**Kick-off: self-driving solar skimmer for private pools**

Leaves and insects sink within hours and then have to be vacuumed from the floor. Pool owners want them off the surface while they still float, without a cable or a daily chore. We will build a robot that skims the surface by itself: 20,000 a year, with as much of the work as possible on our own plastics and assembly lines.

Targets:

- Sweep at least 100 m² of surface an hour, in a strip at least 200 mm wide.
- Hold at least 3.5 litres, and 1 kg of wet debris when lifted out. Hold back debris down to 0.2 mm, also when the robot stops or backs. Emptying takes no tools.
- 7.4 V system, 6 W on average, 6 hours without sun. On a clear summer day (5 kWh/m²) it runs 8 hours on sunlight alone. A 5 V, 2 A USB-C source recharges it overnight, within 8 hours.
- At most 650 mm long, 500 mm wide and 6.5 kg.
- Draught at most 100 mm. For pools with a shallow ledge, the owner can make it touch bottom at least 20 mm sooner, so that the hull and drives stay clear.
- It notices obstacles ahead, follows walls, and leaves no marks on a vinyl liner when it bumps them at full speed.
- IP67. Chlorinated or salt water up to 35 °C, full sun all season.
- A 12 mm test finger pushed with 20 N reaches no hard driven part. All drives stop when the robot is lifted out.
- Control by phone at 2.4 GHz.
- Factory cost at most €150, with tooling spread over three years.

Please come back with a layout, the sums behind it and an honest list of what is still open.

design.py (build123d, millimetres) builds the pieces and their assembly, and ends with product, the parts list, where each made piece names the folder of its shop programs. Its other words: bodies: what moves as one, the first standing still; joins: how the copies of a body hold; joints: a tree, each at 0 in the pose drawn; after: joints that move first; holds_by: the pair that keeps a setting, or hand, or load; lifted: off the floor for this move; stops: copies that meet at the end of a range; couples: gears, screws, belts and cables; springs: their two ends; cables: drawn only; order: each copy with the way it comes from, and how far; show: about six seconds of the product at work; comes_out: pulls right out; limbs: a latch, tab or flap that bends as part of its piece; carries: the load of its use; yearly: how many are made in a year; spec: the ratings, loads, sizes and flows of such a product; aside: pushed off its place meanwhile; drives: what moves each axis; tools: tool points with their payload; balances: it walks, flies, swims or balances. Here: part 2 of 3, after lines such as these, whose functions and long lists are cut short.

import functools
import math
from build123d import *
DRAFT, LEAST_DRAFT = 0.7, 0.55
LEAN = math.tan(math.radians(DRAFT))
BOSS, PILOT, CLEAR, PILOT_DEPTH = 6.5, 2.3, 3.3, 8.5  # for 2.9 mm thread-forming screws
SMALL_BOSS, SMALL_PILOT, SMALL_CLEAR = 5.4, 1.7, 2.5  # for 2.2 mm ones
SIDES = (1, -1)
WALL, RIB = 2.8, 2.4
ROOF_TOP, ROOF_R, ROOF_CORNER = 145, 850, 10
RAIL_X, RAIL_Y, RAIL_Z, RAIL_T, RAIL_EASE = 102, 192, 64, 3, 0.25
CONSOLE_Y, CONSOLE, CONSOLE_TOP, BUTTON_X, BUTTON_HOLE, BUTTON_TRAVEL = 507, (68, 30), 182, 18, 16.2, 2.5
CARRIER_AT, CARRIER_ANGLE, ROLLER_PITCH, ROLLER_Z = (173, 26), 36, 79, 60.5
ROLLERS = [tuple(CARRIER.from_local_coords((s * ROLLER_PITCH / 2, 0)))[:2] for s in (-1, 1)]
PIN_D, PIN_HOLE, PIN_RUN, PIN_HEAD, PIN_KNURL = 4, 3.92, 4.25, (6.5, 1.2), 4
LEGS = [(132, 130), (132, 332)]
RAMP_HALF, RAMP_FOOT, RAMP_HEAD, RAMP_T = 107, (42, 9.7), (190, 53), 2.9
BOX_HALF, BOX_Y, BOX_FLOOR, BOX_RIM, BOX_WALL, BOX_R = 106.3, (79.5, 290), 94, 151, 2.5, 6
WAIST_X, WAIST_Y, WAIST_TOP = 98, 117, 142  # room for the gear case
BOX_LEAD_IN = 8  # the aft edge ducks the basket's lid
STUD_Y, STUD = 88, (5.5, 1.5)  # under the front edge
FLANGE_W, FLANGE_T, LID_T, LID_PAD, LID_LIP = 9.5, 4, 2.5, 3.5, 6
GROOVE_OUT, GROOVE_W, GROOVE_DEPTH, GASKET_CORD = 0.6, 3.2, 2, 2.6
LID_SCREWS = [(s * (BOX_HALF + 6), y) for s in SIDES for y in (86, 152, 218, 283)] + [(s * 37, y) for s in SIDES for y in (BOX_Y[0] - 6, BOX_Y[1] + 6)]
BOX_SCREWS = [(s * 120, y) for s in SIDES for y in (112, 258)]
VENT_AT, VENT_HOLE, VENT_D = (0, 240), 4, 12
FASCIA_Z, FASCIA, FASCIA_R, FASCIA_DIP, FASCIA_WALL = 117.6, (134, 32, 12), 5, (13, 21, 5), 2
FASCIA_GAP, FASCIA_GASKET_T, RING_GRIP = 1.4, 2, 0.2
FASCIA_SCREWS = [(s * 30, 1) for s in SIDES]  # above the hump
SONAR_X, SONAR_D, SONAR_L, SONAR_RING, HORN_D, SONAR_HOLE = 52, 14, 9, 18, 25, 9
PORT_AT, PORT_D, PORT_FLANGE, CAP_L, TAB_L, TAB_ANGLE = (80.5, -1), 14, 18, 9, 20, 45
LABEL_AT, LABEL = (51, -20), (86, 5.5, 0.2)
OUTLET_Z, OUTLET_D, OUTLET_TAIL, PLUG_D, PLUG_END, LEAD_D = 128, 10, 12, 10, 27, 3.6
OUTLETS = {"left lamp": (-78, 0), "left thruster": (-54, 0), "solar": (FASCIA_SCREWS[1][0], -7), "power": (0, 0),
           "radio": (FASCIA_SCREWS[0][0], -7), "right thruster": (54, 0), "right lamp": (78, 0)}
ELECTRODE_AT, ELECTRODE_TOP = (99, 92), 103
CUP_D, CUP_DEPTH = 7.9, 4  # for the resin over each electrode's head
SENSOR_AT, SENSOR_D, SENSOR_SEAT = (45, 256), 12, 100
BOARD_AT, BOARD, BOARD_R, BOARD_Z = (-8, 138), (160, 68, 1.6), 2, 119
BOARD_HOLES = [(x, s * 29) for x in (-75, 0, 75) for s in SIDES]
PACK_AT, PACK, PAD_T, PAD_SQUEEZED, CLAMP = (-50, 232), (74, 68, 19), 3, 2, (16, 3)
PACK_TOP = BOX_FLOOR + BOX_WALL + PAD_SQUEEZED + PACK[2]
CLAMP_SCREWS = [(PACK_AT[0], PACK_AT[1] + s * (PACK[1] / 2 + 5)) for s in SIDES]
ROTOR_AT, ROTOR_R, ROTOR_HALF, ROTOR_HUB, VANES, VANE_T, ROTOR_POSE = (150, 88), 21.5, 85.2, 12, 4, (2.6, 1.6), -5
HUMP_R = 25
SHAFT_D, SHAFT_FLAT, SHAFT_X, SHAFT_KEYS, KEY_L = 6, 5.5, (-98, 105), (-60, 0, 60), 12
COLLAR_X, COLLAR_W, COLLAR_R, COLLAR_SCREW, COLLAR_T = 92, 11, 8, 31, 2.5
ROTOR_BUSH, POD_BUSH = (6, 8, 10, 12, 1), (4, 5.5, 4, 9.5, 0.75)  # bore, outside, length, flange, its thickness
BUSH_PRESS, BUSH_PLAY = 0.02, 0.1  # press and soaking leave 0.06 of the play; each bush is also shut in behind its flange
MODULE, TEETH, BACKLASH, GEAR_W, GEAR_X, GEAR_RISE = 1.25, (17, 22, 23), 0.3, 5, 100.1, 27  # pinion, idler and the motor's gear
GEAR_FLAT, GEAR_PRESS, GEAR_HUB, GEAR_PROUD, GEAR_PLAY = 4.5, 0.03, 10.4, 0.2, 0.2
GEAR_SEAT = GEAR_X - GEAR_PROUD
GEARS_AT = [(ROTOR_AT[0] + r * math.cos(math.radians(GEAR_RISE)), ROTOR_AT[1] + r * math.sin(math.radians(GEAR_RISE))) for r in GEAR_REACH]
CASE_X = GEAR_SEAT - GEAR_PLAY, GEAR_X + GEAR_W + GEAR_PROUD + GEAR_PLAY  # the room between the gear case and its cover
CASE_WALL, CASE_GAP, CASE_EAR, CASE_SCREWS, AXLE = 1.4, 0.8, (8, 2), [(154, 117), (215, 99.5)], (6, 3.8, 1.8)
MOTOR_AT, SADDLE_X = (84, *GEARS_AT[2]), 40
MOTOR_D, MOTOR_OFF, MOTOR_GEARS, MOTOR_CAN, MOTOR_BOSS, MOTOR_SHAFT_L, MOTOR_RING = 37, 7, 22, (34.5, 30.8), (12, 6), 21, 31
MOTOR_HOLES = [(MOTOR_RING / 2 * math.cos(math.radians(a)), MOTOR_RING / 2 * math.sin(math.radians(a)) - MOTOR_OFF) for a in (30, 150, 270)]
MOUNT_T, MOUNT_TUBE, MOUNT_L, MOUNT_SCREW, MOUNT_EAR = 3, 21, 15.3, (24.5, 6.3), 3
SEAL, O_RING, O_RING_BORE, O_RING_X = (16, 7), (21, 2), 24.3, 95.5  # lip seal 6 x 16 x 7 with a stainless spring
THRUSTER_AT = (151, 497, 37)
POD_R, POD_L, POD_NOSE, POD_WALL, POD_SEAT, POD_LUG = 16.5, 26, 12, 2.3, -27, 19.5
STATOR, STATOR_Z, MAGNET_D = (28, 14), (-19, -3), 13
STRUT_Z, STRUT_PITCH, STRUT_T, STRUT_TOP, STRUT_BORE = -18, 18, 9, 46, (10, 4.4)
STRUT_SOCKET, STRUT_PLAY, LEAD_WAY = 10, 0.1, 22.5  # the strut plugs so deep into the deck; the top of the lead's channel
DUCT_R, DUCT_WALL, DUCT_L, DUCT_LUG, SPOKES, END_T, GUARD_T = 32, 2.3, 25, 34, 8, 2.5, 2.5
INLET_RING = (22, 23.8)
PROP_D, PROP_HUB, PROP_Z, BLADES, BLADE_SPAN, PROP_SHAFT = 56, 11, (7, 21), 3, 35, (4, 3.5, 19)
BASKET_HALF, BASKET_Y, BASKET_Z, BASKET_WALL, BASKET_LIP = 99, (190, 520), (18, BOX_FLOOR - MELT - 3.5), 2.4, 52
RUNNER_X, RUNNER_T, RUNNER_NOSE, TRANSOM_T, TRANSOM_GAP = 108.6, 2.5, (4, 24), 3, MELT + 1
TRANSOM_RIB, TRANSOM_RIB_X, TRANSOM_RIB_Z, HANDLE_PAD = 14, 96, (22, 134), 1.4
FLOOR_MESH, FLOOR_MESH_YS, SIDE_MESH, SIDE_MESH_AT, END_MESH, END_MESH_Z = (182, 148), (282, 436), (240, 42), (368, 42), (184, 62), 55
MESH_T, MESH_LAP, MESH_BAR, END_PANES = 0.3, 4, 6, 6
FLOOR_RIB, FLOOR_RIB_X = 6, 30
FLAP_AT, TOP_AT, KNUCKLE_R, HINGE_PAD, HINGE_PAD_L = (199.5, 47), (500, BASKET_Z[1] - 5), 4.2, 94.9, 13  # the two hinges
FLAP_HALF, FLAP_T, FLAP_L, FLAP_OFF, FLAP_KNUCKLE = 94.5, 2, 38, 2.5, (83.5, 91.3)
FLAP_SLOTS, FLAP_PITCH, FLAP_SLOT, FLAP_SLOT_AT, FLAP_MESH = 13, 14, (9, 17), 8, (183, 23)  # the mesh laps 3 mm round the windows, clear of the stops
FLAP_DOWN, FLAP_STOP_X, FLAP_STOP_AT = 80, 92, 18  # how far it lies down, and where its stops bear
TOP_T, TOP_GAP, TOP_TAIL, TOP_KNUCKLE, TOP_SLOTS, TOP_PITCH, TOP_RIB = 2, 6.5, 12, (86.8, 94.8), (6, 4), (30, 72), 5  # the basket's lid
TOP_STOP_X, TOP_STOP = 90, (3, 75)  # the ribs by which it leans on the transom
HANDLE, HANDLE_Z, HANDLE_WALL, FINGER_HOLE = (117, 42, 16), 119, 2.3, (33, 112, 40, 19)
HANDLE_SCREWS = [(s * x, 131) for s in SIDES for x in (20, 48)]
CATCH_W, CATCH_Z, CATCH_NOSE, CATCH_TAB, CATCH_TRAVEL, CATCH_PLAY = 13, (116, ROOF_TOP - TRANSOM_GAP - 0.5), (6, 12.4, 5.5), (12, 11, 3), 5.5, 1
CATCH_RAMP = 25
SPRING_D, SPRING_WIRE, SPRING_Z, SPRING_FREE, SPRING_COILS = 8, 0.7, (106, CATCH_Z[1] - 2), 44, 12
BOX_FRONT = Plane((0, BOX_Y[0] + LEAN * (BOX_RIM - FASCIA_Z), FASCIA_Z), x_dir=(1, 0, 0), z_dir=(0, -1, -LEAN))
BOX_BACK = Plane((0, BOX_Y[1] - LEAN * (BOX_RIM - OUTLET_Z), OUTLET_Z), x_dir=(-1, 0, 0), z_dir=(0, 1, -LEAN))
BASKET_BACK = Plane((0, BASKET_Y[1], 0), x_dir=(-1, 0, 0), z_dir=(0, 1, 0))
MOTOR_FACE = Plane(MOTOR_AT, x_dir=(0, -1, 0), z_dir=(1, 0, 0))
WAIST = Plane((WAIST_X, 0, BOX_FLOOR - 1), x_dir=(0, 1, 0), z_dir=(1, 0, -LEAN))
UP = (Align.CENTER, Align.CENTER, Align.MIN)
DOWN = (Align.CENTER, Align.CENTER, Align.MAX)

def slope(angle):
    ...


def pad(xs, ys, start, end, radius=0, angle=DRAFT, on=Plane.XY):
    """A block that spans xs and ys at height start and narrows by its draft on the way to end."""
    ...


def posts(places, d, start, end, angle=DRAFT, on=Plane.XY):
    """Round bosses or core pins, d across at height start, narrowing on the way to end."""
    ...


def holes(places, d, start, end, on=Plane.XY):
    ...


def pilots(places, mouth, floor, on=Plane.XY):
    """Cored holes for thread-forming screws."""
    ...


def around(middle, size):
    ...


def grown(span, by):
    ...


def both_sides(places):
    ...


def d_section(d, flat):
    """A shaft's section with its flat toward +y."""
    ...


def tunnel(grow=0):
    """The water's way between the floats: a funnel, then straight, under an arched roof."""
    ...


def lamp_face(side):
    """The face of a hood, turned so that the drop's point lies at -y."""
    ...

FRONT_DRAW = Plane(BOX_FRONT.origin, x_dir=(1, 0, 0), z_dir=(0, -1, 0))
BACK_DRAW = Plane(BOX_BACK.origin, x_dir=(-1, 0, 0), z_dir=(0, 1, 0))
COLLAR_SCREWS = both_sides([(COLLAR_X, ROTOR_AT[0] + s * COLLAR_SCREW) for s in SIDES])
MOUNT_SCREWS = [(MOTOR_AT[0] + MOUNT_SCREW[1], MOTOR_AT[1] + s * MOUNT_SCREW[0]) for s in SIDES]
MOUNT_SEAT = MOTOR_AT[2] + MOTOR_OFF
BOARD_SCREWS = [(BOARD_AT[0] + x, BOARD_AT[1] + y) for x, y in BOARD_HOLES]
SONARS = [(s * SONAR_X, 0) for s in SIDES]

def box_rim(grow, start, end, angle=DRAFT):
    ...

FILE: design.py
def box_body(wall):
    """The box's outside, or with a wall its room: waisted for the gears and humped over the rotor."""
    with BuildPart() as body:
        add(box_rim(LEAN * bool(wall) - wall, BOX_RIM + bool(wall), BOX_FLOOR + wall))
        add([pad((s * (WAIST_X - wall), s * 140), (WAIST_Y - wall, 320), BOX_FLOOR - 1, WAIST_TOP + wall, 3 + wall) for s in SIDES], mode=Mode.SUBTRACT)
        add(holes([ROTOR_AT], 2 * (HUMP_R + wall), -120, 120, Plane.YZ), mode=Mode.SUBTRACT)
        split(bisect_by=Plane((0, BOX_Y[1] - BOX_LEAD_IN, BOX_FLOOR), z_dir=(0, -1, 1)).offset(wall))
    return body.part


def front_holes(reach):
    places = ((SONARS, SONAR_HOLE), (FASCIA_SCREWS, CLEAR), ([PORT_AT], PORT_D + 0.2))
    return [pin for at, d in places for pin in holes(at, d, -BOX_WALL - 1, reach, FRONT_DRAW)]


def outlet_holes(reach):
    return holes(OUTLETS.values(), OUTLET_D + 0.2, -BOX_WALL - 1, reach, BACK_DRAW)


def drive_holes(reach):
    """The motor mount's hole with the O-ring's groove, which the gear case shuts, and the pilots for that case."""
    with BuildPart() as hole:
        add(holes([MOTOR_AT[1:]], MOUNT_TUBE + 0.5, O_RING_X - 3, O_RING_X, Plane.YZ))
        add(holes([MOTOR_AT[1:]], O_RING_BORE, O_RING_X, WAIST_X + reach, Plane.YZ))
        add(posts([MOTOR_AT[1:]], O_RING_BORE + 1.2, WAIST_X + 0.8, WAIST_X - 0.4, 30, Plane.YZ))  # lead-in
        add(holes([MOTOR_AT[1:]], O_RING_BORE + 1.2, WAIST_X + 0.8, WAIST_X + reach, Plane.YZ))
    return [hole.part, *pilots(CASE_SCREWS, WAIST_X, WAIST_X - 7, Plane.YZ), *holes(CASE_SCREWS, PILOT + 0.02, WAIST_X + 0.5, WAIST_X + reach, Plane.YZ)]


@functools.cache
def make_box():
    floor, under = BOX_FLOOR + BOX_WALL, BOX_RIM - FLANGE_T
    wet_boss = PILOT + 2 * WALL  # round the blind holes that open to the water
    with BuildPart() as cradle:
        spans = around(PACK_AT[0], PACK[0] + 1), around(PACK_AT[1], PACK[1] + 1)
        add(pad(grown(spans[0], 2), grown(spans[1], 2), floor - 1, floor + 9, 4))
        add(pad(*spans, floor - 2, floor + 10, 2, -DRAFT), mode=Mode.SUBTRACT)
    with BuildPart() as saddle:  # under the gear motor's can
        add(pad(around(SADDLE_X, 2), around(MOTOR_AT[1], 26), floor - 1, MOUNT_SEAT - 10))
        add(holes([(MOTOR_AT[1], MOUNT_SEAT)], MOTOR_CAN[0] + 0.1, SADDLE_X - 2, SADDLE_X + 2, Plane.YZ), mode=Mode.SUBTRACT)
    with BuildPart() as room:
        add(box_body(BOX_WALL))
        add([saddle.part, *[pad((WAIST_X - 9, 110), around(y, wet_boss), floor - 1, z + BOSS / 2, 0.8) for y, z in CASE_SCREWS]], mode=Mode.SUBTRACT)
        add([cradle.part, *posts(BOARD_SCREWS, BOSS + 0.3, floor - 1, BOARD_Z), *posts(MOUNT_SCREWS, BOSS + 0.3, floor - 1, MOUNT_SEAT)], mode=Mode.SUBTRACT)
        add([*posts(CLAMP_SCREWS, BOSS + 0.8, floor - 1, PACK_TOP), *posts(both_sides([ELECTRODE_AT]), CUP_D + 3.6, floor - 1, ELECTRODE_TOP + CUP_DEPTH),
             *posts([SENSOR_AT], SENSOR_D + 4.5, floor - 1, SENSOR_SEAT)], mode=Mode.SUBTRACT)
        add([pad((x - math.copysign(wet_boss / 2, x), math.copysign(110, x)), around(y, wet_boss), floor - 1, floor + PILOT_DEPTH + 0.5, 3) for x, y in COLLAR_SCREWS], mode=Mode.SUBTRACT)
        add(pad((O_RING_X - 1.7, 110), around(MOTOR_AT[1], 29), floor - 1, MOTOR_AT[2] + 15), mode=Mode.SUBTRACT)  # backs the O-ring
    with BuildPart() as groove:
        add(box_rim(GROOVE_OUT + GROOVE_W / 2, BOX_RIM + 1, BOX_RIM - GROOVE_DEPTH, 0))
        add(box_rim(GROOVE_OUT - GROOVE_W / 2, BOX_RIM + 2, under, 0), mode=Mode.SUBTRACT)
    with BuildPart() as box:
        add(box_body(0))
        add([box_rim(FLANGE_W, BOX_RIM, under), *posts(LID_SCREWS, BOSS, under + 1, under - 2.5), *posts([(0, STUD_Y)], STUD[0], BOX_FLOOR, BOX_FLOOR - STUD[1], 25)])
        add([pad((math.copysign(110, x), x + math.copysign(5, x)), around(y, 12), BOX_RIM, under, 4) for x, y in BOX_SCREWS])
        add([room.part, groove.part], mode=Mode.SUBTRACT)
        add([*front_holes(1), *outlet_holes(1), *drive_holes(2)], mode=Mode.SUBTRACT)
        add([*holes(LID_SCREWS, PILOT, under - 3, BOX_RIM + 1), *holes(BOX_SCREWS, CLEAR, under - 1, BOX_RIM + 1),
             *pilots(BOARD_SCREWS[::2], BOARD_Z, BOARD_Z - 9), *pilots(BOARD_SCREWS[1::2], BOARD_Z, floor + 1), *pilots(MOUNT_SCREWS, MOUNT_SEAT, floor + 6.5),
             *pilots(CLAMP_SCREWS, PACK_TOP, floor + 1), *pilots(COLLAR_SCREWS, BOX_FLOOR, BOX_FLOOR + PILOT_DEPTH),
             *holes(both_sides([ELECTRODE_AT]), PIN_HOLE, BOX_FLOOR - 1, ELECTRODE_TOP + 0.5), *posts(both_sides([ELECTRODE_AT]), CUP_D, ELECTRODE_TOP + CUP_DEPTH, ELECTRODE_TOP),
             *holes([SENSOR_AT], SENSOR_D + 0.15, BOX_FLOOR - 1, SENSOR_SEAT + 1)], mode=Mode.SUBTRACT)
    return box.part


def make_box_lid():
    top = BOX_RIM + LID_T
    with BuildPart() as lid:
        add(box_rim(FLANGE_W, BOX_RIM, top))
        add([box_rim(-BOX_WALL - 0.4, BOX_RIM, BOX_RIM - LID_LIP), *posts(LID_SCREWS, BOSS, top, BOX_RIM + LID_PAD)])
        add(box_rim(-BOX_WALL - 2.4, BOX_RIM, BOX_RIM - LID_LIP - 1, -DRAFT), mode=Mode.SUBTRACT)  # leaves a lip that locates the lid and keeps it flat on the gasket
        add([pad(around(x, 1.6), grown(BOX_Y, -2), top, top + 3) for x in (-74, -37, 37, 74)])  # stiffening ribs
        add([pad((-96, 96), around(sum(BOX_Y) / 2 + y, 1.6), top, top + 3) for y in (-90, -30, 30, 90)])
        add([*holes(LID_SCREWS, CLEAR, BOX_RIM - 1, top + 2), *holes([VENT_AT], VENT_HOLE, BOX_RIM - 1, top + 1)], mode=Mode.SUBTRACT)
    return lid.part


def make_lid_gasket():
    """A round cord ring whose middle lies on z = 0."""
    with BuildPart() as gasket:
        with BuildSketch() as path:
            RectangleRounded(2 * (BOX_HALF + GROOVE_OUT), BOX_Y[1] - BOX_Y[0] + 2 * GROOVE_OUT, BOX_R + GROOVE_OUT)
        line = path.wire()
        with BuildSketch(Plane(line @ 0, x_dir=(0, 0, 1), z_dir=line % 0)) as cord:
            Circle(GASKET_CORD / 2)
        sweep(cord.sketch, line)
    return gasket.part


def fascia_body(wall):
    """Two raised blocks with a dip between them, or with a wall the room behind them."""
    (wide, high, deep), (flat, mouth, dip), ease = FASCIA, FASCIA_DIP, wall / 3
    with BuildPart() as body:
        add(pad(around(0, wide - 2 * wall), around(0, high - 2 * wall), FASCIA_GAP - bool(wall), deep - wall, FASCIA_R + 1 - wall, 2))
        if not wall:
            fillet(body.faces().sort_by(Axis.Z)[-1].edges(), 1.5)
        with BuildSketch(Plane.XZ):
            run = (mouth - flat) / dip
            Polygon(*[(s * (flat + ease + rise * run), deep - wall - dip + rise) for s, rise in ((-1, 0), (1, 0), (1, dip + 1), (-1, dip + 1))], align=None)
        extrude(amount=high, both=True, mode=Mode.SUBTRACT)
    return body.part


RING_STEP, RING_BACK = 7, SONAR_RING + 1


def make_fascia():
    deep = FASCIA[2]
    with BuildPart() as fascia:
        add(fascia_body(0))
        add(fascia_body(FASCIA_WALL), mode=Mode.SUBTRACT)
        add([*posts(SONARS, RING_BACK + 3.6, deep - 1, FASCIA_GAP), *posts(FASCIA_SCREWS, BOSS - 0.3, deep - 1, 0)])
        add(posts(SONARS, HORN_D + 2.6, deep - 1.5, deep - 4.2, 45))
        add(posts(SONARS, RING_BACK + 0.1, 0, RING_STEP), mode=Mode.SUBTRACT)
        add(holes(SONARS, SONAR_RING - 2 * RING_GRIP, RING_STEP, deep), mode=Mode.SUBTRACT)
        with Locations(*[(x, y, SONAR_L) for x, y in SONARS]):  # the horns
            Cone(SONAR_RING / 2 - RING_GRIP, HORN_D / 2, deep - SONAR_L, align=UP, mode=Mode.SUBTRACT)
        add(pilots(FASCIA_SCREWS, 0, PILOT_DEPTH + 1), mode=Mode.SUBTRACT)
    return fascia.part


def make_fascia_gasket():
    with BuildPart() as gasket:
        with BuildSketch():
            RectangleRounded(FASCIA[0], FASCIA[1], FASCIA_R + 1)
            with Locations(*SONARS):
                Circle(SONAR_D / 2 + 1.2, mode=Mode.SUBTRACT)
            with Locations(*FASCIA_SCREWS):
                Circle(BOSS / 2 + 0.2, mode=Mode.SUBTRACT)
        extrude(amount=FASCIA_GASKET_T)
    return gasket.part


def make_sonar_ring():
    bore, front = SONAR_D / 2 - RING_GRIP, SONAR_RING / 2
    with BuildPart() as ring:
        with BuildSketch(Plane.XZ):
            Polygon((bore, FASCIA_GAP), (RING_BACK / 2, FASCIA_GAP), (RING_BACK / 2, RING_STEP), (front, RING_STEP), (front, SONAR_L), (front - 0.4, SONAR_L + 0.4),
                    (bore, SONAR_L + 0.4), align=None)
        revolve(axis=Axis.Z)
    return ring.part


def make_battery_pad():
    with BuildPart() as cushion:
        with BuildSketch():
            RectangleRounded(PACK[0] - 2, PACK[1] - 2, 3)
        extrude(amount=PAD_T)
    return cushion.part


def make_battery_clamp():
    reach = CLAMP_SCREWS[0][1] - PACK_AT[1]
    with BuildPart() as clamp:
        with BuildSketch():
            RectangleRounded(CLAMP[0], 2 * reach + 10, 4)
            with Locations((0, reach), (0, -reach)):
                Circle(CLEAR / 2, mode=Mode.SUBTRACT)
        extrude(amount=CLAMP[1])
        add([pad(around(s * (CLAMP[0] / 2 - 1.5), 1.8), (-reach, reach), CLAMP[1], 2 * CLAMP[1]) for s in SIDES])  # ribs
    return clamp.part


def make_main_board():
    with BuildPart() as board:
        with BuildSketch():
            RectangleRounded(*BOARD[:2], BOARD_R)
            with Locations(*BOARD_HOLES):
                Circle(1.6, mode=Mode.SUBTRACT)
        extrude(amount=BOARD[2])
    return board.part


# ======== Intake rotor and its drive
@functools.cache
def make_rotor_shaft():
    """Along x; its flats face +z: one for the pinion, three that key the vanes."""
    with BuildPart() as shaft:
        add(holes([(0, 0)], SHAFT_D, *SHAFT_X, Plane.YZ))
        chamfer(shaft.edges().filter_by(GeomType.CIRCLE), 0.5)
        with Locations(*[(x, 0, SHAFT_FLAT - SHAFT_D / 2) for x in SHAFT_KEYS]):
            Box(KEY_L, SHAFT_D, SHAFT_D, align=UP, mode=Mode.SUBTRACT)
        with Locations((GEAR_SEAT + KEY_L / 2, 0, GEAR_FLAT - SHAFT_D / 2)):
            Box(KEY_L, SHAFT_D, SHAFT_D, align=UP, mode=Mode.SUBTRACT)
    return shaft.part


def make_rotor():
    root, tip = VANE_T
    with BuildPart() as vane:
        with BuildSketch(Plane.XY):
            Rectangle(2 * ROTOR_HALF - 2, root)
        with BuildSketch(Plane.XY.offset(ROTOR_R)):
            Rectangle(2 * ROTOR_HALF - 3, tip)
        loft(ruled=True)
        fillet(vane.faces().sort_by(Axis.Z)[-1].edges().filter_by(Axis.X), 0.5)
    with BuildPart() as rotor:
        add(holes([(0, 0)], ROTOR_HUB, -ROTOR_HALF, ROTOR_HALF, Plane.YZ))
        add([vane.part.rotate(Axis.X, 360 * k / VANES) for k in range(VANES)])
        add(make_rotor_shaft(), mode=Mode.SUBTRACT)
    return rotor.part


def make_collar():
    """A bearing hanger round the x axis, with a strap that lies under the box."""
    top = BOX_FLOOR - ROTOR_AT[1]
    with BuildPart() as collar:
        with BuildSketch(Plane.YZ):
            Circle(COLLAR_R)
            flank = Vector(COLLAR_R, 0).rotate(Axis.Z, -3)
            spread = flank.X + (top - flank.Y) * slope(3)
            Polygon((-flank.X, flank.Y), (flank.X, flank.Y), (spread, top), (-spread, top), align=None)
            with Locations((0, top)):
                Rectangle(2 * COLLAR_SCREW + 10, COLLAR_T, align=(Align.CENTER, Align.MAX))
            Circle((ROTOR_BUSH[1] - BUSH_PRESS) / 2, mode=Mode.SUBTRACT)
        extrude(amount=COLLAR_W / 2, both=True)
        chamfer(collar.edges().filter_by(GeomType.CIRCLE).filter_by(lambda e: e.radius < COLLAR_R - 1), 0.4)
        add(holes([(0, s * COLLAR_SCREW) for s in SIDES], CLEAR, 0, top + 1), mode=Mode.SUBTRACT)
    return collar.part


def spur_gear(teeth, bore):
    """An involute spur wheel of 20 degrees with a tooth on +x; its hub's ends run against the case."""
    pitch = MODULE * teeth / 2
    base, root, tip = pitch * math.cos(math.radians(20)), pitch - 1.25 * MODULE, pitch + MODULE

    def half_tooth(r):
        roll = math.sqrt(max(r * r / (base * base) - 1, 0))
        return (math.pi * MODULE - BACKLASH) / (4 * pitch) + slope(20) - math.radians(20) - roll + math.atan(roll)

    def at(k, r, side):
        turn = 2 * math.pi * k / teeth + side * half_tooth(r)
        return r * math.cos(turn), r * math.sin(turn)

    with BuildPart() as gear:
        with BuildSketch():
            with BuildLine():
                for k in range(teeth):
                    ThreePointArc(at(k, root, -1), at(k, pitch, -1), at(k, tip, -1))
                    Line(at(k, tip, -1), at(k, tip, 1))
                    ThreePointArc(at(k, tip, 1), at(k, pitch, 1), at(k, root, 1))
                    Line(at(k, root, 1), at(k + 1, root, -1))
            make_face()
        extrude(amount=GEAR_W)
        with BuildSketch(Plane.XY, Plane.XY.offset(GEAR_W)):  # leaves a web between hub and rim
            Circle(root - 2)
        extrude(amount=1.3, both=True, mode=Mode.SUBTRACT)
        add(holes([(0, 0)], GEAR_HUB, -GEAR_PROUD, GEAR_W + GEAR_PROUD))
        with BuildSketch():
            add(bore)
        extrude(amount=2 * GEAR_W, both=True, mode=Mode.SUBTRACT)
    return gear.part


def make_pinion():
    return spur_gear(TEETH[0], d_section(SHAFT_D - GEAR_PRESS, GEAR_FLAT - GEAR_PRESS))


def make_idler():
    with BuildSketch() as bore:
        Circle(AXLE[0] / 2 + 0.1)
    return spur_gear(TEETH[1], bore.sketch)


def make_gear():
    return spur_gear(TEETH[2], d_section(SHAFT_D - GEAR_PRESS, GEAR_FLAT - GEAR_PRESS))


CASE_DS = [MODULE * (teeth + 2) + 2 * CASE_GAP for teeth in TEETH]


def case_ears(start, end):
    """From the idler and the motor's gear out to the two screws."""
    with BuildPart() as ears:
        with BuildSketch(Plane.YZ.offset(start)):
            for gear, screw in zip(GEARS_AT[1:], CASE_SCREWS):
                SlotCenterPoint(((gear[0] + screw[0]) / 2, (gear[1] + screw[1]) / 2), screw, CASE_EAR[0])
            with Locations(*CASE_SCREWS):
                Circle(CLEAR / 2, mode=Mode.SUBTRACT)
        extrude(amount=end - start, dir=(1, 0, 0))
    return ears.part


def make_gear_case():
    """The gears' back plate, which lies on the box's waist: it shuts the O-ring's groove, sits on the motor mount's tube and carries the idler."""
    (axle, tip, core), (face, far), back = AXLE, CASE_X, WAIST_X - 1
    with BuildPart() as case:
        add([disc for at, d in zip(GEARS_AT, CASE_DS) for disc in holes([at], d + 2 * CASE_WALL, back, face, Plane.YZ)])
        add(case_ears(back, face))
        split(bisect_by=WAIST)
        add([*holes([GEARS_AT[1]], axle, face, far, Plane.YZ), *posts([GEARS_AT[1]], tip, far, far + CASE_WALL - 0.1, 3, Plane.YZ)])
        add([*posts([GEARS_AT[1]], core + 0.2, back, far - 1.5, DRAFT, Plane.YZ), *holes([GEARS_AT[0]], SHAFT_D + 0.5, back, far, Plane.YZ),
             *holes([GEARS_AT[2]], MOUNT_TUBE + 0.3, back, far, Plane.YZ)], mode=Mode.SUBTRACT)
    return case.part


def make_gear_cover():
    """It shuts the three gears in, away from debris and fingers; the idler's axle locates it."""
    face, far = CASE_X
    with BuildPart() as cover:
        add([cup for at, d in zip(GEARS_AT, CASE_DS) for cup in posts([at], d + 2 * CASE_WALL, face, far + CASE_WALL, DRAFT, Plane.YZ)])
        add(case_ears(face, face + CASE_EAR[1]))
        add([room for at, d in zip(GEARS_AT, CASE_DS) for room in posts([at], d, face, far, DRAFT, Plane.YZ)], mode=Mode.SUBTRACT)
        add(holes([GEARS_AT[1]], AXLE[1] + 0.1, far, far + CASE_WALL, Plane.YZ), mode=Mode.SUBTRACT)
    return cover.part


def make_motor_mount():
    """Its back lies on the gear motor's face, z = 0; the ears stand toward -y, which is up."""
    (span, out), seat = MOUNT_SCREW, MOUNT_L - SEAL[1] - 0.3
    with BuildPart() as mount:
        with BuildSketch():
            with Locations((0, -MOTOR_OFF)):
                Circle(MOTOR_D / 2 + 0.5)
                Rectangle(2 * span + 10, 9, align=(Align.CENTER, Align.MAX))
        extrude(amount=MOUNT_T, taper=DRAFT)
        add(posts([(0, 0)], MOUNT_TUBE + 0.35, 0, MOUNT_L, 0.55))
        chamfer(mount.edges().sort_by(Axis.Z)[-1], 0.6)
        add([pad((s * (span - 8), s * (span + 5)), (-MOTOR_OFF - MOUNT_EAR, -MOTOR_OFF), MOUNT_T, out + 4, 0, 0.55) for s in SIDES])
        add([*posts([(0, 0)], MOTOR_BOSS[0] + 0.3, -1, MOUNT_L, -DRAFT), *holes(MOTOR_HOLES, 3.4, -1, MOUNT_T + 0.1)], mode=Mode.SUBTRACT)
        add(posts([(0, 0)], SEAL[0] - 1, seat, MOUNT_T), mode=Mode.SUBTRACT)
        add(posts([(0, 0)], SEAL[0], MOUNT_L + 1, seat, LEAST_DRAFT), mode=Mode.SUBTRACT)  # lip seal 6 x 16 x 7
        add(mount_holes(1), mode=Mode.SUBTRACT)
    return mount.part


def mount_holes(reach):
    return holes([(s * MOUNT_SCREW[0], MOUNT_SCREW[1]) for s in SIDES], CLEAR, MOTOR_OFF - 0.5, MOTOR_OFF + MOUNT_EAR + reach, Plane.XZ)


# ======== Thrusters: z points aft along the shaft, y up; z = 0 is the pod's open end
STRUT_PLANE = Plane((0, 0, STRUT_Z), x_dir=(1, 0, 0), z_dir=(0, 1, 0))
POD_LUGS = [(s * POD_LUG, 0) for s in SIDES]
DUCT_LUGS = [(s * DUCT_LUG, 0) for s in SIDES]


def strut_bore(top):
    return pad(around(0, STRUT_BORE[1]), around(0, STRUT_BORE[0]), LEAD_WAY - 2, top, 2, -DRAFT, STRUT_PLANE)


def lead_way():
    """A channel from the pod's mouth along under the strut. The stator's lead is threaded first, and its root follows along here."""
    return pad(around(0, STRUT_BORE[1]), (STATOR[0] / 2 - 3, LEAD_WAY), 1, STRUT_Z - STRUT_PITCH / 2 - 2, 1.5)


def make_pod():
    bore, waist = STATOR[0] / 2 + 0.03, POD_R - POD_L * LEAN
    with BuildPart() as room:
        with BuildSketch(Plane.XZ):
            with BuildLine():
                inner = waist - POD_WALL - 0.9
                Polyline((0, 1), (bore + (1 - STATOR_Z[0]) * slope(0.55), 1), (bore, STATOR_Z[0]), (inner + 0.1, STATOR_Z[0]), (inner, -POD_L))
                Bezier((inner, -POD_L), (inner - 0.1, -POD_L - 6), (inner / 2, -POD_L - POD_NOSE + POD_WALL), (0, -POD_L - POD_NOSE + POD_WALL))
                Line((0, -POD_L - POD_NOSE + POD_WALL), (0, 1))
            make_face()
        revolve(axis=Axis.Z)
        add(posts([(0, 0)], POD_BUSH[3] + 0.5, -POD_L - POD_NOSE, POD_SEAT), mode=Mode.SUBTRACT)
    with BuildPart() as pod:
        with BuildSketch(Plane.XZ):
            with BuildLine():
                Polyline((0, -POD_L - POD_NOSE), (0, 0), (POD_R, 0), (waist, -POD_L))
                Bezier((waist, -POD_L), (waist - 0.1, -POD_L - 7), (waist / 2, -POD_L - POD_NOSE), (0, -POD_L - POD_NOSE))
            make_face()
        revolve(axis=Axis.Z)
        add([pad((s * (POD_R - 2), s * (POD_LUG + SMALL_BOSS / 2)), around(0, SMALL_BOSS), 0, -10, 2.4) for s in SIDES])
        add(pad(around(0, STRUT_T + 0.6), around(0, STRUT_PITCH + STRUT_T + 0.6), 11, STRUT_TOP, 4, DRAFT, STRUT_PLANE))
        chamfer(pod.faces().sort_by(Axis.Y)[-1].edges(), 0.5)
        add(pad(around(0, STRUT_T + 0.6), (STRUT_Z - 1, -STRUT_PITCH / 2), 11, LEAD_WAY + 2, 0, DRAFT, STRUT_PLANE))  # the heel over the lead's channel
        split(bisect_by=Plane.XY, keep=Keep.BOTTOM)
        add(room.part, mode=Mode.SUBTRACT)
        add([strut_bore(STRUT_TOP + 1), lead_way()], mode=Mode.SUBTRACT)
        add([*pilots([(0, s * STRUT_PITCH / 2) for s in SIDES], STRUT_TOP, LEAD_WAY + 2, STRUT_PLANE),
             *holes(POD_LUGS, SMALL_PILOT, -8.3, 1), *holes([(0, 0)], POD_BUSH[1] - BUSH_PRESS, POD_SEAT - 8, POD_SEAT + 1)], mode=Mode.SUBTRACT)
    return pod.part


def make_duct():
    """The motor's end cover, its spokes and the ring round the propeller."""
    inner = DUCT_R - DUCT_WALL
    with BuildPart() as duct:
        add([*posts([(0, 0)], 2 * DUCT_R, DUCT_L, 0)])
        add([pad((s * (DUCT_R - 1.5), s * (DUCT_LUG + SMALL_BOSS / 2)), around(0, SMALL_BOSS), DUCT_L, DUCT_L - 9, 2.4) for s in SIDES])
        add(posts([(0, 0)], 2 * inner, DUCT_L, 0), mode=Mode.SUBTRACT)
        with BuildSketch():
            Circle(INLET_RING[1])  # keeps fingers out of the inlet
            Circle(INLET_RING[0], mode=Mode.SUBTRACT)
            Circle(POD_R)
            SlotCenterToCenter(2 * POD_LUG, SMALL_BOSS + 0.6)
            Rectangle(STRUT_BORE[1] + 2, LEAD_WAY + 0.5, align=(Align.CENTER, Align.MIN))  # shuts the lead's channel
        extrude(amount=END_T)
        with PolarLocations(0, SPOKES, start_angle=180 / SPOKES):
            add(pad((POD_R - 2, inner + 0.6), around(0, 2), 0, 5.5))
        with BuildSketch():  # the spigot holds the stator on its shoulder
            Circle(STATOR[0] / 2 + 0.1)
            Circle(STATOR[0] / 2 - 1.8, mode=Mode.SUBTRACT)
        extrude(amount=STATOR_Z[1])
        add(posts([(0, 0)], POD_BUSH[3], 0, -1))
        add([*holes([(0, 0)], POD_BUSH[1] - BUSH_PRESS, -2, END_T + 1), *holes(POD_LUGS, SMALL_CLEAR, -1, END_T + 1), *holes(DUCT_LUGS, SMALL_PILOT, DUCT_L - 7.5, DUCT_L + 1)], mode=Mode.SUBTRACT)
    return duct.part


def make_guard():
    with BuildPart() as guard:
        with BuildSketch():
            for outer, width in ((DUCT_R, DUCT_WALL), (21, 1.6), (11.5, 1.6)):
                Circle(outer)
                Circle(outer - width, mode=Mode.SUBTRACT)
            with PolarLocations(0, 3, angular_range=180):
                Rectangle(2 * DUCT_R - 2, 1.8)
            with Locations(*DUCT_LUGS):
                Circle(SMALL_BOSS / 2 + 0.6)
                Circle(SMALL_CLEAR / 2, mode=Mode.SUBTRACT)
        extrude(amount=GUARD_T)
    return guard.part


def blade(hand, under=False):
    """One twisted blade along +x, or all that lies ahead of it."""
    middle, rise = sum(PROP_Z) / 2, (PROP_Z[1] - PROP_Z[0]) / 2 - 1.7
    tip, spread = PROP_D / 2, slope(BLADE_SPAN)
    with BuildPart() as vane:
        for r, thick in ((PROP_HUB / 2 - 2, 3), (tip + 1, 1.3)):
            with BuildSketch(Plane.YZ.offset(r)):
                ends = [(s * 1.2 * r * spread, middle + hand * s * 1.2 * rise) for s in SIDES]
                lower = [(y, PROP_Z[0] - 3 if under else z - thick / 2) for y, z in ends]
                upper = [(y, z + (0 if under else thick / 2)) for y, z in ends]
                Polygon(lower[1], lower[0], upper[0], upper[1], align=None)
        loft(ruled=True)
        with BuildSketch() as plan:
            root = PROP_HUB / 2 - 1.5
            Polygon((root, -root * spread), (tip + 2, -(tip + 2) * spread), (tip + 2, (tip + 2) * spread), (root, root * spread), align=None)
            Circle(tip, mode=Mode.INTERSECT)
            fillet(plan.vertices().filter_by(lambda v: v.X > PROP_HUB and abs(v.Y) > 1), 7)
        extrude(amount=2 * PROP_Z[1], mode=Mode.INTERSECT)
    return vane.part


def shaft_socket():
    """A propeller's seat on the flatted shaft, and the hole for its screw."""
    shaft, flat, end = PROP_SHAFT
    with BuildPart() as socket:
        with BuildSketch(Plane.XY.offset(end)):
            add(d_section(shaft + 0.04, flat + 0.04))
        extrude(amount=PROP_Z[0] - end, taper=-LEAST_DRAFT)
        add(holes([(0, 0)], 2.2, end - 1, PROP_Z[1]))
    return socket.part


def propeller(hand):
    with BuildPart() as gusset:  # under a blade the hub's draft runs the other way
        add(posts([(0, 0)], PROP_HUB + 0.1, *PROP_Z, -DRAFT))
        add(blade(hand, True), mode=Mode.INTERSECT)
    with BuildPart() as screw:
        add(posts([(0, 0)], PROP_HUB, *PROP_Z))
        with PolarLocations(0, BLADES):
            add(blade(hand))
            add(gusset.part)
        add(shaft_socket(), mode=Mode.SUBTRACT)
    return screw.part


def make_right_propeller():
    return propeller(1)


def make_left_propeller():
    return propeller(-1)


# ======== Basket
BASKET_FLOOR = BASKET_Z[0] + BASKET_WALL
BASKET_INSIDE = BASKET_HALF - BASKET_WALL - LEAN * (RAIL_Z - BASKET_FLOOR)
TRANSOM_Y = BASKET_Y[1] - TRANSOM_T


def panes(size, across, along, on, start, end):
    """The windows behind one mesh panel."""
    wide, high = [(s - 2 * MESH_LAP + MESH_BAR) / n for s, n in zip(size, (across, along))]
    spots = [((i - (across - 1) / 2) * wide, (j - (along - 1) / 2) * high) for i in range(across) for j in range(along)]
    return [pad(around(x, wide - MESH_BAR), around(y, high - MESH_BAR), start, end, 4, 0, on) for x, y in spots]


def side_openings(side, reach):
    wall = Plane((0, SIDE_MESH_AT[0], SIDE_MESH_AT[1]), x_dir=(0, side, 0), z_dir=(side, 0, 0))
    pivot = holes([FLAP_AT, TOP_AT], PIN_HOLE, side * (HINGE_PAD - 0.5), side * (BASKET_HALF + reach), Plane.YZ)
    return panes(SIDE_MESH, 4, 1, wall, BASKET_INSIDE - 0.5, BASKET_HALF + reach) + pivot


def end_openings(reach):
    wall = BASKET_BACK.shift_origin((0, BASKET_Y[1], END_MESH_Z))
    return panes(END_MESH, END_PANES, 1, wall, -TRANSOM_T - 0.5, reach) + holes(HANDLE_SCREWS, CLEAR, -TRANSOM_T - 0.5, HANDLE_PAD + reach, BASKET_BACK)


def basket_room(wider=0, longer=0):
    front = BASKET_Y[0] + LEAN * (RAIL_Z - BASKET_FLOOR) + BASKET_WALL
    return pad(grown((-BASKET_INSIDE, BASKET_INSIDE), wider), (front - longer, TRANSOM_Y), BASKET_FLOOR, ROOF_TOP + 2, 0, -DRAFT)


def basket_mouth():
    with BuildPart() as mouth:
        add(basket_room(0, 10))
        split(bisect_by=Plane.XY.offset(BASKET_LIP))
    return mouth.part


def roof_at(x):
    """The height of the transom's top edge there."""
    return ROOF_TOP - ROOF_R + math.sqrt((ROOF_R - TRANSOM_GAP) ** 2 - x * x)


def hinge_blocks(side):
    """On one side wall: a pad for each hinge pin, and the stops that the flap stands against and lies down on."""
    foot, lean, wall, down = BASKET_FLOOR - 1, slope(LEAST_DRAFT), side * (BASKET_INSIDE + 1.8), math.radians(FLAP_DOWN)
    front, (y, z) = BASKET_Y[0] + 0.8, FLAP_AT
    rest_y, rest_z = y - FLAP_OFF * math.cos(down) + FLAP_STOP_AT * math.sin(down), z + FLAP_OFF * math.sin(down) + FLAP_STOP_AT * math.cos(down)
    rest_y -= lean * (rest_z - foot)
    spans = [(HINGE_PAD, (front, y + HINGE_PAD_L / 2), BASKET_Z[1]), (HINGE_PAD, around(TOP_AT[0], HINGE_PAD_L), BASKET_Z[1]),
             (FLAP_STOP_X, (front + 0.6, y - FLAP_OFF - FLAP_T + lean * (z - foot)), z + FLAP_L), (FLAP_STOP_X, (rest_y, rest_y + 2.4), rest_z)]
    return [pad((side * x, wall), ys, foot, top, 0, LEAST_DRAFT) for x, ys, top in spans]


def transom_frame():
    """A thick seat for the handle between two ribs that run down to the floor, two more at the corners and one across."""
    inner, (low, high), across = (END_MESH[0] - 2 * MESH_LAP + MESH_BAR) / 3, TRANSOM_RIB_Z, BASKET_Z[1] + 2
    frame = [pad(around(s * x, BASKET_WALL), (low, top), -1, TRANSOM_RIB, on=BASKET_BACK) for s in SIDES for x, top in ((TRANSOM_RIB_X, high), (inner, roof_at(inner) - 0.5))]
    frame.append(pad((-TRANSOM_RIB_X, TRANSOM_RIB_X), around(across, BASKET_WALL), -1, TRANSOM_RIB - 2, on=BASKET_BACK))
    return [*frame, pad((-inner, inner), (across, roof_at(inner) - 1), -1, HANDLE_PAD, on=BASKET_BACK)]


@functools.cache
def make_basket():
    front, sides = BASKET_Y[0] - LEAN * (RAIL_Z - RAMP_HEAD[1]), (-BASKET_HALF, BASKET_HALF)
    with BuildPart() as top:
        add(basket_room(10, 10))
        split(bisect_by=Plane.XY.offset(BASKET_Z[1]))
    with BuildPart() as basket:
        add([pad(sides, (front, BASKET_Y[1] + 5), RAIL_Z, BASKET_Z[0]), pad(sides, (front, BASKET_Y[1] + 5), RAIL_Z, ROOF_TOP)])
        add(tunnel(-TRANSOM_GAP), mode=Mode.INTERSECT)
        with BuildSketch(Plane.XY.offset(RAIL_Z)):  # the runners, with tapered noses
            right = [(RUNNER_X - RUNNER_NOSE[0], RAIL_Y + 2), (RUNNER_X, RAIL_Y + 2 + RUNNER_NOSE[1]), (RUNNER_X, BASKET_Y[1] + 5)]
            Polygon(*right, *[(-x, y) for x, y in right[::-1]], align=None)
        extrude(amount=RUNNER_T)
        split(bisect_by=BASKET_BACK, keep=Keep.BOTTOM)
        add(basket_room(), mode=Mode.SUBTRACT)
        add([basket_mouth(), top.part], mode=Mode.SUBTRACT)
        add([*hinge_blocks(1), *hinge_blocks(-1)])
        under = BASKET_Z[0] + 1, BASKET_Z[0] - FLOOR_RIB
        add([pad(around(s * FLOOR_RIB_X, 2), grown(BASKET_Y, -4), *under) for s in SIDES])
        add(pad(grown(sides, -2), around(sum(FLOOR_MESH_YS) / 2, 2), under[0], under[1] - 0.5))
        add(transom_frame())
        add([w for y in FLOOR_MESH_YS for w in panes(FLOOR_MESH, 3, 3, Plane((0, y, 0)), BASKET_Z[0] - 1, BASKET_FLOOR + 0.5)], mode=Mode.SUBTRACT)
        add([*side_openings(1, 1), *side_openings(-1, 1), *end_openings(1)], mode=Mode.SUBTRACT)
    return basket.part

def mesh_panel(size):
    # Woven cloth of 150 micron mesh, drawn as a sheet
    with BuildPart() as panel:
        with BuildSketch():
            RectangleRounded(*size, 3)
        extrude(amount=MESH_T)
    return panel.part


def make_floor_mesh():
    return mesh_panel(FLOOR_MESH)


def make_side_mesh():
    return mesh_panel(SIDE_MESH)


def make_end_mesh():
    return mesh_panel(END_MESH)


def make_flap_mesh():
    return mesh_panel(FLAP_MESH)


def hinge_bores(span, reach):
    return [bore for s in SIDES for bore in holes([(0, 0)], PIN_RUN, s * span[0], s * (span[1] + reach), Plane.YZ)]


def knuckles(span, plate):
    """Two closed eyes round the x axis, which hang from a plate whose underside lies at that height."""
    with BuildPart() as eyes:
        with BuildSketch(Plane.YZ.offset(span[0])):
            Circle(KNUCKLE_R)
            flank = Vector(KNUCKLE_R, 0).rotate(Axis.Z, -2)
            spread = flank.X + (plate + 1 - flank.Y) * slope(2)
            Polygon((-flank.X, flank.Y), (flank.X, flank.Y), (spread, plate + 1), (-spread, plate + 1), align=None)
        extrude(amount=span[1] - span[0])
        add(pad(span, (-10, 10), plate + 2, -KNUCKLE_R - 1), mode=Mode.INTERSECT)
        mirror(about=Plane.YZ)
    return eyes.part


def make_flap():
    """A floating weir on the x axis, at the basket's lip; it reaches toward +y. Plain PP floats: under way the stream presses it
    15 mm and more under the surface, at rest its edge rises through that, and going astern it stands shut."""
    foot = (Align.CENTER, Align.MIN)
    with BuildPart() as flap:
        with BuildSketch(Plane.XY.offset(FLAP_OFF)):
            with Locations((0, -KNUCKLE_R - 0.3)):
                Rectangle(2 * FLAP_KNUCKLE[1], FLAP_L, align=foot)
            with Locations((0, 3)):
                Rectangle(2 * FLAP_HALF, FLAP_L - 3, align=foot)
            with Locations((0, FLAP_SLOT_AT)), GridLocations(FLAP_PITCH, 0, FLAP_SLOTS, 1):
                RectangleRounded(*FLAP_SLOT, 1, align=foot, mode=Mode.SUBTRACT)
        extrude(amount=FLAP_T)
        add(knuckles(FLAP_KNUCKLE, FLAP_OFF))
        add(hinge_bores(FLAP_KNUCKLE, 0), mode=Mode.SUBTRACT)
    return flap.part


TOP_UNDER, TOP_L = BASKET_Z[1] - TOP_AT[1], TOP_AT[0] - BASKET_Y[0] - 1


def make_basket_lid():
    """Hinged on the x axis at the basket's stern; it reaches toward -y. Open, it leans on the transom's top edge, 56 mm from its pins."""
    top, middle, (stop_high, stop_long) = TOP_UNDER + TOP_T, -(TOP_L + TOP_GAP) / 2, TOP_STOP
    with BuildPart() as lid:
        with BuildSketch(Plane.XY.offset(TOP_UNDER)):
            with Locations((0, middle)):
                Rectangle(2 * BASKET_HALF - 0.8, TOP_L - TOP_GAP)
                with GridLocations(*TOP_PITCH, *TOP_SLOTS):
                    SlotOverall(60, 14, rotation=90, mode=Mode.SUBTRACT)
            with Locations((0, TOP_TAIL)):  # the tail dips between the walls
                Rectangle(2 * TOP_KNUCKLE[1], TOP_TAIL + TOP_GAP, align=(Align.CENTER, Align.MAX))
        extrude(amount=TOP_T)
        add(knuckles(TOP_KNUCKLE, TOP_UNDER))
        add([pad(around(k * TOP_PITCH[0], 1.4), (FLAP_L + 12 - TOP_L, -3), TOP_UNDER, TOP_UNDER - TOP_RIB) for k in (-3, -1, 1, 3)])
        add([pad(around(0, 6 * TOP_PITCH[0]), around(middle + k * TOP_PITCH[1], 1.4), TOP_UNDER, TOP_UNDER - TOP_RIB) for k in (-1, 0, 1, 2)])
        add([pad(around(s * TOP_STOP_X, 1.6), (-stop_long, -TOP_GAP), top, top + stop_high) for s in SIDES])
        add(hinge_bores(TOP_KNUCKLE, 0), mode=Mode.SUBTRACT)
    return lid.part


def catch_way():
    """The notch in the handle's top that the catch slides through."""
    return pad(around(0, CATCH_W + 0.9), (HANDLE_Z + 10, HANDLE_Z + HANDLE[1] / 2 + 2), -1, HANDLE[2] - HANDLE_WALL, 0, 0.6)


def make_handle():
    """Its rim lies on the basket's transom, z = 0; y is the height over the keel."""
    (wide, high, deep), (x, y, finger_w, finger_h), inside = HANDLE, FINGER_HOLE, HANDLE[2] - HANDLE_WALL
    with BuildPart() as handle:
        add(pad(around(0, wide), around(HANDLE_Z, high), 0, deep, 9, 2))
        fillet(handle.faces().sort_by(Axis.Z)[-1].edges(), 3)
        add(pad(around(0, wide - 2 * HANDLE_WALL), around(HANDLE_Z, high - 2 * HANDLE_WALL), 0, inside, 9 - HANDLE_WALL, 2), mode=Mode.SUBTRACT)
        add(posts(HANDLE_SCREWS, BOSS, inside + 1, 0))
        add([pad(around(s * (CATCH_W / 2 + 1.3), 2), grown(around(HANDLE_Z, high), -1.5), inside + 1, 0, 0, 0.6) for s in SIDES])  # guides the catch
        add(pad(around(0, CATCH_W + 2), (SPRING_Z[0] - 2, SPRING_Z[0] + 0.08), inside + 1, 0, 0, 0.6))  # the spring's seat
        add(catch_way(), mode=Mode.SUBTRACT)
        with BuildSketch(Plane.XY.offset(inside)):
            with Locations((x, y), (-x, y)):
                RectangleRounded(finger_w, finger_h, 6)
            with Locations((0, CATCH_Z[0] + (CATCH_TAB[2] - CATCH_TRAVEL) / 2)):
                Rectangle(CATCH_TAB[0] + 0.6, CATCH_TAB[2] + CATCH_TRAVEL)
        extrude(amount=HANDLE_WALL, mode=Mode.SUBTRACT)
        add(pilots(HANDLE_SCREWS, 0, inside - 1), mode=Mode.SUBTRACT)
    return handle.part


def make_catch():
    """A hollow slider that stands on z = 0, with a ramped nose on top and a thumb tab aft."""
    high, (nose_w, nose_l, nose_h) = CATCH_Z[1] - CATCH_Z[0], CATCH_NOSE
    with BuildPart() as nose:
        add(pad(around(0, nose_w), around(0, nose_l), high, high + nose_h))
        split(bisect_by=Plane((0, -nose_l / 2, high), z_dir=(0, -slope(CATCH_RAMP), 1)), keep=Keep.BOTTOM)
    with BuildPart() as catch:
        add(pad(around(0, CATCH_W), around(0, CATCH_W), 0, high, 3, 0.55))
        add([nose.part, pad(around(0, CATCH_TAB[0]), (0, CATCH_W / 2 + CATCH_TAB[1]), 0, CATCH_TAB[2], 2, 0)])
        add(posts([(0, 0)], SPRING_D + 1.4, 0, SPRING_Z[1] - CATCH_Z[0]), mode=Mode.SUBTRACT)
        add(pad(around(0, 2), (0, 3.4), high - 3, high + 1.5), mode=Mode.SUBTRACT)  # cores the nose
    return catch.part


def make_catch_spring():
    with BuildPart() as spring:
        Cylinder(SPRING_D / 2, SPRING_Z[1] - SPRING_Z[0], align=UP)
        Cylinder(SPRING_D / 2 - SPRING_WIRE, SPRING_Z[1] - SPRING_Z[0], align=UP, mode=Mode.SUBTRACT)
    return spring.part


# ======== Bought parts
def pan_screw(d, length, head, high, point):
    with BuildPart() as screw:
        Cylinder(head / 2, high, align=UP)
        fillet(screw.edges().sort_by(Axis.Z)[-1], 0.45 * high)
        Cylinder(d / 2, length - point, align=DOWN)
        with Locations((0, 0, -length)):
            Cone(max(d / 2 - point / 2, 0.2), d / 2, point, align=UP)
        with Locations((0, 0, high)), PolarLocations(0, 2, angular_range=180):  # cross recess
            Box(0.55 * head, 0.12 * head, 0.55 * high, align=DOWN, mode=Mode.SUBTRACT)
    return screw.part


def flanged_bush(bore, outside, length, flange, thick):
    with BuildPart() as bush:
        Cylinder(outside / 2, length - thick, align=DOWN)
        chamfer(bush.edges().sort_by(Axis.Z)[0], 0.3)
        Cylinder(flange / 2, thick, align=UP)
        Cylinder((bore + BUSH_PLAY) / 2, 3 * length, mode=Mode.SUBTRACT)
    return bush.part


def hex_nut(d, flats, high, behind):
    """A panel nut whose face lies behind a wall of that thickness."""
    with BuildPart() as nut:
        with BuildSketch(Plane.XY.offset(-behind)):
            RegularPolygon(flats / 2, 6, major_radius=False)
            Circle(d / 2, mode=Mode.SUBTRACT)
        extrude(amount=-high)
    return nut.part


def make_gear_motor():
    end = -MOTOR_GEARS - MOTOR_CAN[1]
    with BuildPart() as motor:
        with Locations((0, -MOTOR_OFF, 0)):
            Cylinder(MOTOR_D / 2, MOTOR_GEARS, align=DOWN)
            Cylinder(MOTOR_CAN[0] / 2, -end, align=DOWN)
        fillet(motor.edges().sort_by(Axis.Z)[0], 2)
        Cylinder(MOTOR_BOSS[0] / 2, MOTOR_BOSS[1], align=UP)
        Cylinder(SHAFT_D / 2 + 0.03, 2 * MOTOR_BOSS[1], mode=Mode.SUBTRACT)
        add(holes(MOTOR_HOLES, 3, -4, 0), mode=Mode.SUBTRACT)
        with Locations((0, -MOTOR_OFF, end)):
            Cylinder(5, 2.5, align=DOWN)  # rear bearing
            with Locations((-11, 0), (11, 0)):
                Box(0.5, 3, 6, align=DOWN)  # terminals
    return motor.part


def make_gear_motor_shaft():
    with BuildPart() as shaft:
        add(holes([(0, 0)], SHAFT_D, 0.1 - MOTOR_BOSS[1], MOTOR_SHAFT_L))
        chamfer(shaft.edges().sort_by(Axis.Z)[-1], 0.5)
        with Locations((0, GEAR_FLAT, GEAR_SEAT - MOTOR_AT[0])):
            Box(SHAFT_D, SHAFT_D, KEY_L, align=UP, mode=Mode.SUBTRACT)
    return shaft.part


def make_lip_seal():
    r, room, wide = SHAFT_D / 2, (SEAL[0] - SHAFT_D) / 2, SEAL[1]
    case = [(0.93, 0), (1, 0.1), (1, 0.9), (0.93, 1), (0.76, 1), (0.72, 0.95), (0.72, 0.28)]
    lip = [(0.3, 0.28), (0.25, 0.42), (0.3, 0.56), (0.3, 0.76), (0.36, 0.8), (0.36, 0.88), (0.3, 0.95), (0.23, 0.95), (0, 0.72), (0.205, 0.28), (0.22, 0)]
    with BuildPart() as seal:
        with BuildSketch(Plane.XZ):
            Polygon(*[(r + a * room, b * wide) for a, b in case], *[(r + a * wide, b * wide) for a, b in lip], align=None)
            with Locations((r + 0.34 * wide, 0.66 * wide)):
                Circle(0.07 * wide)  # garter spring
        revolve(axis=Axis.Z)
    return seal.part


def make_o_ring():
    with BuildPart() as ring:
        Torus(sum(O_RING) / 2, O_RING[1] / 2)
    return ring.part


def make_stator():
    with BuildPart() as stator:
        add(holes([(0, 0)], STATOR[0], *STATOR_Z))
        add(holes([(0, 0)], STATOR[1], *STATOR_Z), mode=Mode.SUBTRACT)
        chamfer(stator.edges().filter_by(GeomType.CIRCLE), 0.3)
    return stator.part


def make_magnet_rotor():
    """Magnet, two shaft rings that run against the bushes' flanges, and a shaft with a flat and a tapped end."""
    shaft, flat, end = PROP_SHAFT
    with BuildPart() as rotor:
        add(holes([(0, 0)], shaft, POD_SEAT - 5, end))
        add(holes([(0, 0)], MAGNET_D, *STATOR_Z))
        add(holes([(0, 0)], 8, POD_SEAT + POD_BUSH[4] + 0.15, POD_SEAT + POD_BUSH[4] + 2.5))
        add(holes([(0, 0)], 8, STATOR_Z[1], -1 - POD_BUSH[4] - 0.15))
        with Locations((0, flat, PROP_Z[0] - 0.1)):
            Box(shaft, shaft, end, align=UP, mode=Mode.SUBTRACT)
        add(holes([(0, 0)], 2, end - 7, end), mode=Mode.SUBTRACT)
    return rotor.part


def make_transducer():
    with BuildPart() as can:
        Cylinder(SONAR_D / 2, SONAR_L, align=UP)
        chamfer(can.edges().sort_by(Axis.Z)[-1], 0.4)
        Cylinder(SONAR_D / 2 + 1, FASCIA_GAP, align=UP)
        add(holes([(-2.5, 0), (2.5, 0)], 0.8, -6, 0))  # pins
    return can.part


def make_usb_socket():
    with BuildPart() as socket:
        Cylinder(PORT_FLANGE / 2, 2, align=UP)
        add(holes([(0, 0)], PORT_D, -12, 7))
        with Locations((0, 0, -12)):
            Box(9, 4, 3, align=DOWN)  # solder tags
        with Locations((PORT_FLANGE / 2 + 3, 0, 0)):
            Box(12, 4, 2, align=UP)  # the tether's lug
        with BuildSketch(Plane.XY.offset(7)):
            SlotOverall(8.4, 2.6)  # USB Type-C receptacle
            Rectangle(6.7, 0.7, mode=Mode.SUBTRACT)
        extrude(amount=-6.2, mode=Mode.SUBTRACT)
    return socket.part


def make_port_cap():
    with BuildPart() as cap:
        add(holes([(0, 0)], PORT_FLANGE, 2, 2 + CAP_L))
        chamfer(cap.edges().sort_by(Axis.Z)[-1], 1)
        with PolarLocations(PORT_FLANGE / 2 + 0.4, 20):  # grip flutes
            add(holes([(0, 0)], 1.5, 4, 12), mode=Mode.SUBTRACT)
        add(holes([(0, 0)], PORT_D, 2, 7.5), mode=Mode.SUBTRACT)
        add(holes([(0, 0)], 2.5, 2 + CAP_L, 3 + CAP_L))  # the rivet
        add(posts([(0, 0)], 4.6, 3 + CAP_L, 4 + CAP_L, 35))
    return cap.part


def make_tether_tab():
    with BuildPart() as tab:
        with BuildSketch(Plane.XY.offset(2 + CAP_L)):
            Circle(3.6)
            Rectangle(TAB_L, 6.4, align=(Align.MIN, Align.CENTER))
            Circle(1.25, mode=Mode.SUBTRACT)
        extrude(amount=1)
        with Locations((TAB_L - 4, 0, 2 + CAP_L)):
            Box(8, 6.4, 2.2, align=UP)  # crimped on the wire
    return tab.part


def make_lead_socket():
    """A sealed panel socket with an M8 x 1 mouth and a keyed insert; its pigtail is potted into its tail."""
    with BuildPart() as socket:
        add([*holes([(0, 0)], OUTLET_D, -OUTLET_TAIL, 0), *holes([(0, 0)], 13, 0, 3)])
        chamfer(socket.faces().sort_by(Axis.Z)[-1].edges(), 0.4)
        add(holes([(0, 0)], 8, -4, 3), mode=Mode.SUBTRACT)
        with BuildSketch(Plane.XY.offset(-4)):
            add(d_section(5.4, 4.9))
        extrude(amount=6.5)
    return socket.part


def make_lead_plug():
    """Moulded onto its lead, and drawn as it sits in the socket: thread, coupling ring, body and strain relief."""
    with BuildPart() as plug:
        add([*holes([(0, 0)], 8, -3.5, 3), *holes([(0, 0)], PLUG_D, 3, 11), *holes([(0, 0)], PLUG_D - 1, 11, 20), *posts([(0, 0)], 7.5, 20, PLUG_END, 8)])
        with BuildSketch(Plane.XY.offset(-3.5)):
            add(d_section(5.6, 5.1))
        extrude(amount=6.3, mode=Mode.SUBTRACT)
    return plug.part


def make_switch():
    with BuildPart() as body:
        Cylinder(9, 2, align=UP)
        chamfer(body.edges().sort_by(Axis.Z)[-1], 0.8)
        Cylinder(8, 15, align=DOWN)
        Cylinder(7, 26, align=DOWN)
        Cylinder(5, 33, align=DOWN)  # the potted tail, which its lead leaves sideways
        add(holes([(0, 0)], 12.2, -0.6 - BUTTON_TRAVEL, 3), mode=Mode.SUBTRACT)
    return body.part


def make_switch_button():
    with BuildPart() as button:
        add(holes([(0, 0)], 12, -0.5, 2.3))
        fillet(button.edges().sort_by(Axis.Z)[-1], 0.25)
    return button.part


def make_battery():
    """Four 18650 cells side by side in a sleeve, with the protection board at one end."""
    wide, long, high = PACK
    with BuildPart() as pack:
        with BuildSketch(Plane.XZ):
            with Locations((0, high / 2)):
                Rectangle(wide - high, high - 3)
                with GridLocations((wide - high) / 3, 0, 4, 1):
                    Circle(high / 2)
        extrude(amount=long / 2, both=True)
    return pack.part


def make_basket_sensor():
    with BuildPart() as sensor:
        Cylinder(SENSOR_D / 2, SENSOR_SEAT - BOX_FLOOR, align=DOWN)
        Cylinder(SENSOR_D / 2 + 2, 1.5, align=UP)
        Cylinder(SENSOR_D / 2 - 1, 9, align=UP)
    return sensor.part


def make_electrode_potting():
    """Resin poured over an electrode's head and the wire that is spot-welded to it."""
    with BuildPart() as resin:
        add(posts([(0, 0)], CUP_D - 0.04, CUP_DEPTH, 0))
        add([*holes([(0, 0)], PIN_HEAD[0] + 0.04, 0, PIN_HEAD[1] + 0.02), *holes([(0, 0)], 1.4, 0, CUP_DEPTH)], mode=Mode.SUBTRACT)
    return resin.part


def make_vent():
    with BuildPart() as vent:
        Cylinder(VENT_D / 2, 0.4, align=UP)
    return vent.part


def make_label():
    with BuildPart() as label:
        Box(*LABEL, align=UP)
    return label.part


# ======== Where the copies go
def head_up(places, z):
    return [Pos(x, y, z) for x, y in places]


def head_down(places, z):
    return [Pos(x, y, z) * Rot(X=180) for x, y in places]


ROLLER_AT = both_sides(ROLLERS)
CARRIERS = [Pos(s * CARRIER_AT[0], CARRIER_AT[1], ROLLER_Z) * Rot(Z=s * CARRIER_ANGLE) for s in SIDES]
LEG_AT = [Pos(s * x, y) * Rot(Z=90 - 90 * s) for s in SIDES for x, y in LEGS]
LAMPS = [lamp_face(s).location for s in SIDES]
FRONT, BACK, TRANSOM, MOTOR = BOX_FRONT.location, BOX_BACK.location, BASKET_BACK.offset(HANDLE_PAD).location, MOTOR_FACE.location
PORT = FRONT * Pos(*PORT_AT)
THRUSTERS = [Plane((s * THRUSTER_AT[0], *THRUSTER_AT[1:]), x_dir=(-1, 0, 0), z_dir=(0, 1, 0)).location for s in SIDES]
ROTOR = Pos(0, *ROTOR_AT) * Rot(X=ROTOR_POSE)
IDLER_POSE = GEAR_RISE + 180 + (180 - (ROTOR_POSE - GEAR_RISE) * TEETH[0]) / TEETH[1]  # a gap faces each tooth
MOTOR_POSE = GEAR_RISE + 180 + (180 - (IDLER_POSE - GEAR_RISE) * TEETH[1]) / TEETH[2]
PINION, IDLER, GEAR = [Pos(GEAR_X, *at) * Rot(X=pose) * Plane.YZ.location for at, pose in zip(GEARS_AT, (ROTOR_POSE, IDLER_POSE, MOTOR_POSE))]
HINGE_PINS = [Pos(s * (BASKET_HALF - LEAN * (abs(z - RAIL_Z) - PIN_HEAD[0] / 2)), y, z) * Rot(Y=90 * s) for y, z in (FLAP_AT, TOP_AT) for s in SIDES]
OUTLET_AT = {name: BACK * Pos(-x, up) for name, (x, up) in OUTLETS.items()}
BUTTONS = [Pos(s * BUTTON_X, CONSOLE_Y, CONSOLE_TOP) for s in (-1, 1)]
SIDE_WALL = BASKET_INSIDE + LEAN * (SIDE_MESH_AT[1] - BASKET_FLOOR)
SIDE_MESHES = [Plane((s * SIDE_WALL, *SIDE_MESH_AT), x_dir=(0, 1, 0), z_dir=(-s, 0, LEAN)).location for s in SIDES]
END_WALL = Plane((0, TRANSOM_Y + LEAN * (END_MESH_Z - BASKET_FLOOR), END_MESH_Z), x_dir=(1, 0, 0), z_dir=(0, -1, LEAN)).location
TRANSOM_TOP = TRANSOM_T + HANDLE_PAD - LEAN * (HANDLE_SCREWS[0][1] - BASKET_FLOOR)

if __name__ == "__main__":
    screw, long_screw, small_screw = pan_screw(2.9, 9.5, 5.5, 2.4, 2.3), pan_screw(2.9, 13, 5.5, 2.4, 2.3), pan_screw(2.2, 9.5, 4.2, 1.8, 1.8)
    motor_screw, hub_screw = pan_screw(3, 6, 5.6, 2.4, 0.35), pan_screw(2, 6, 4, 1.6, 0.3)
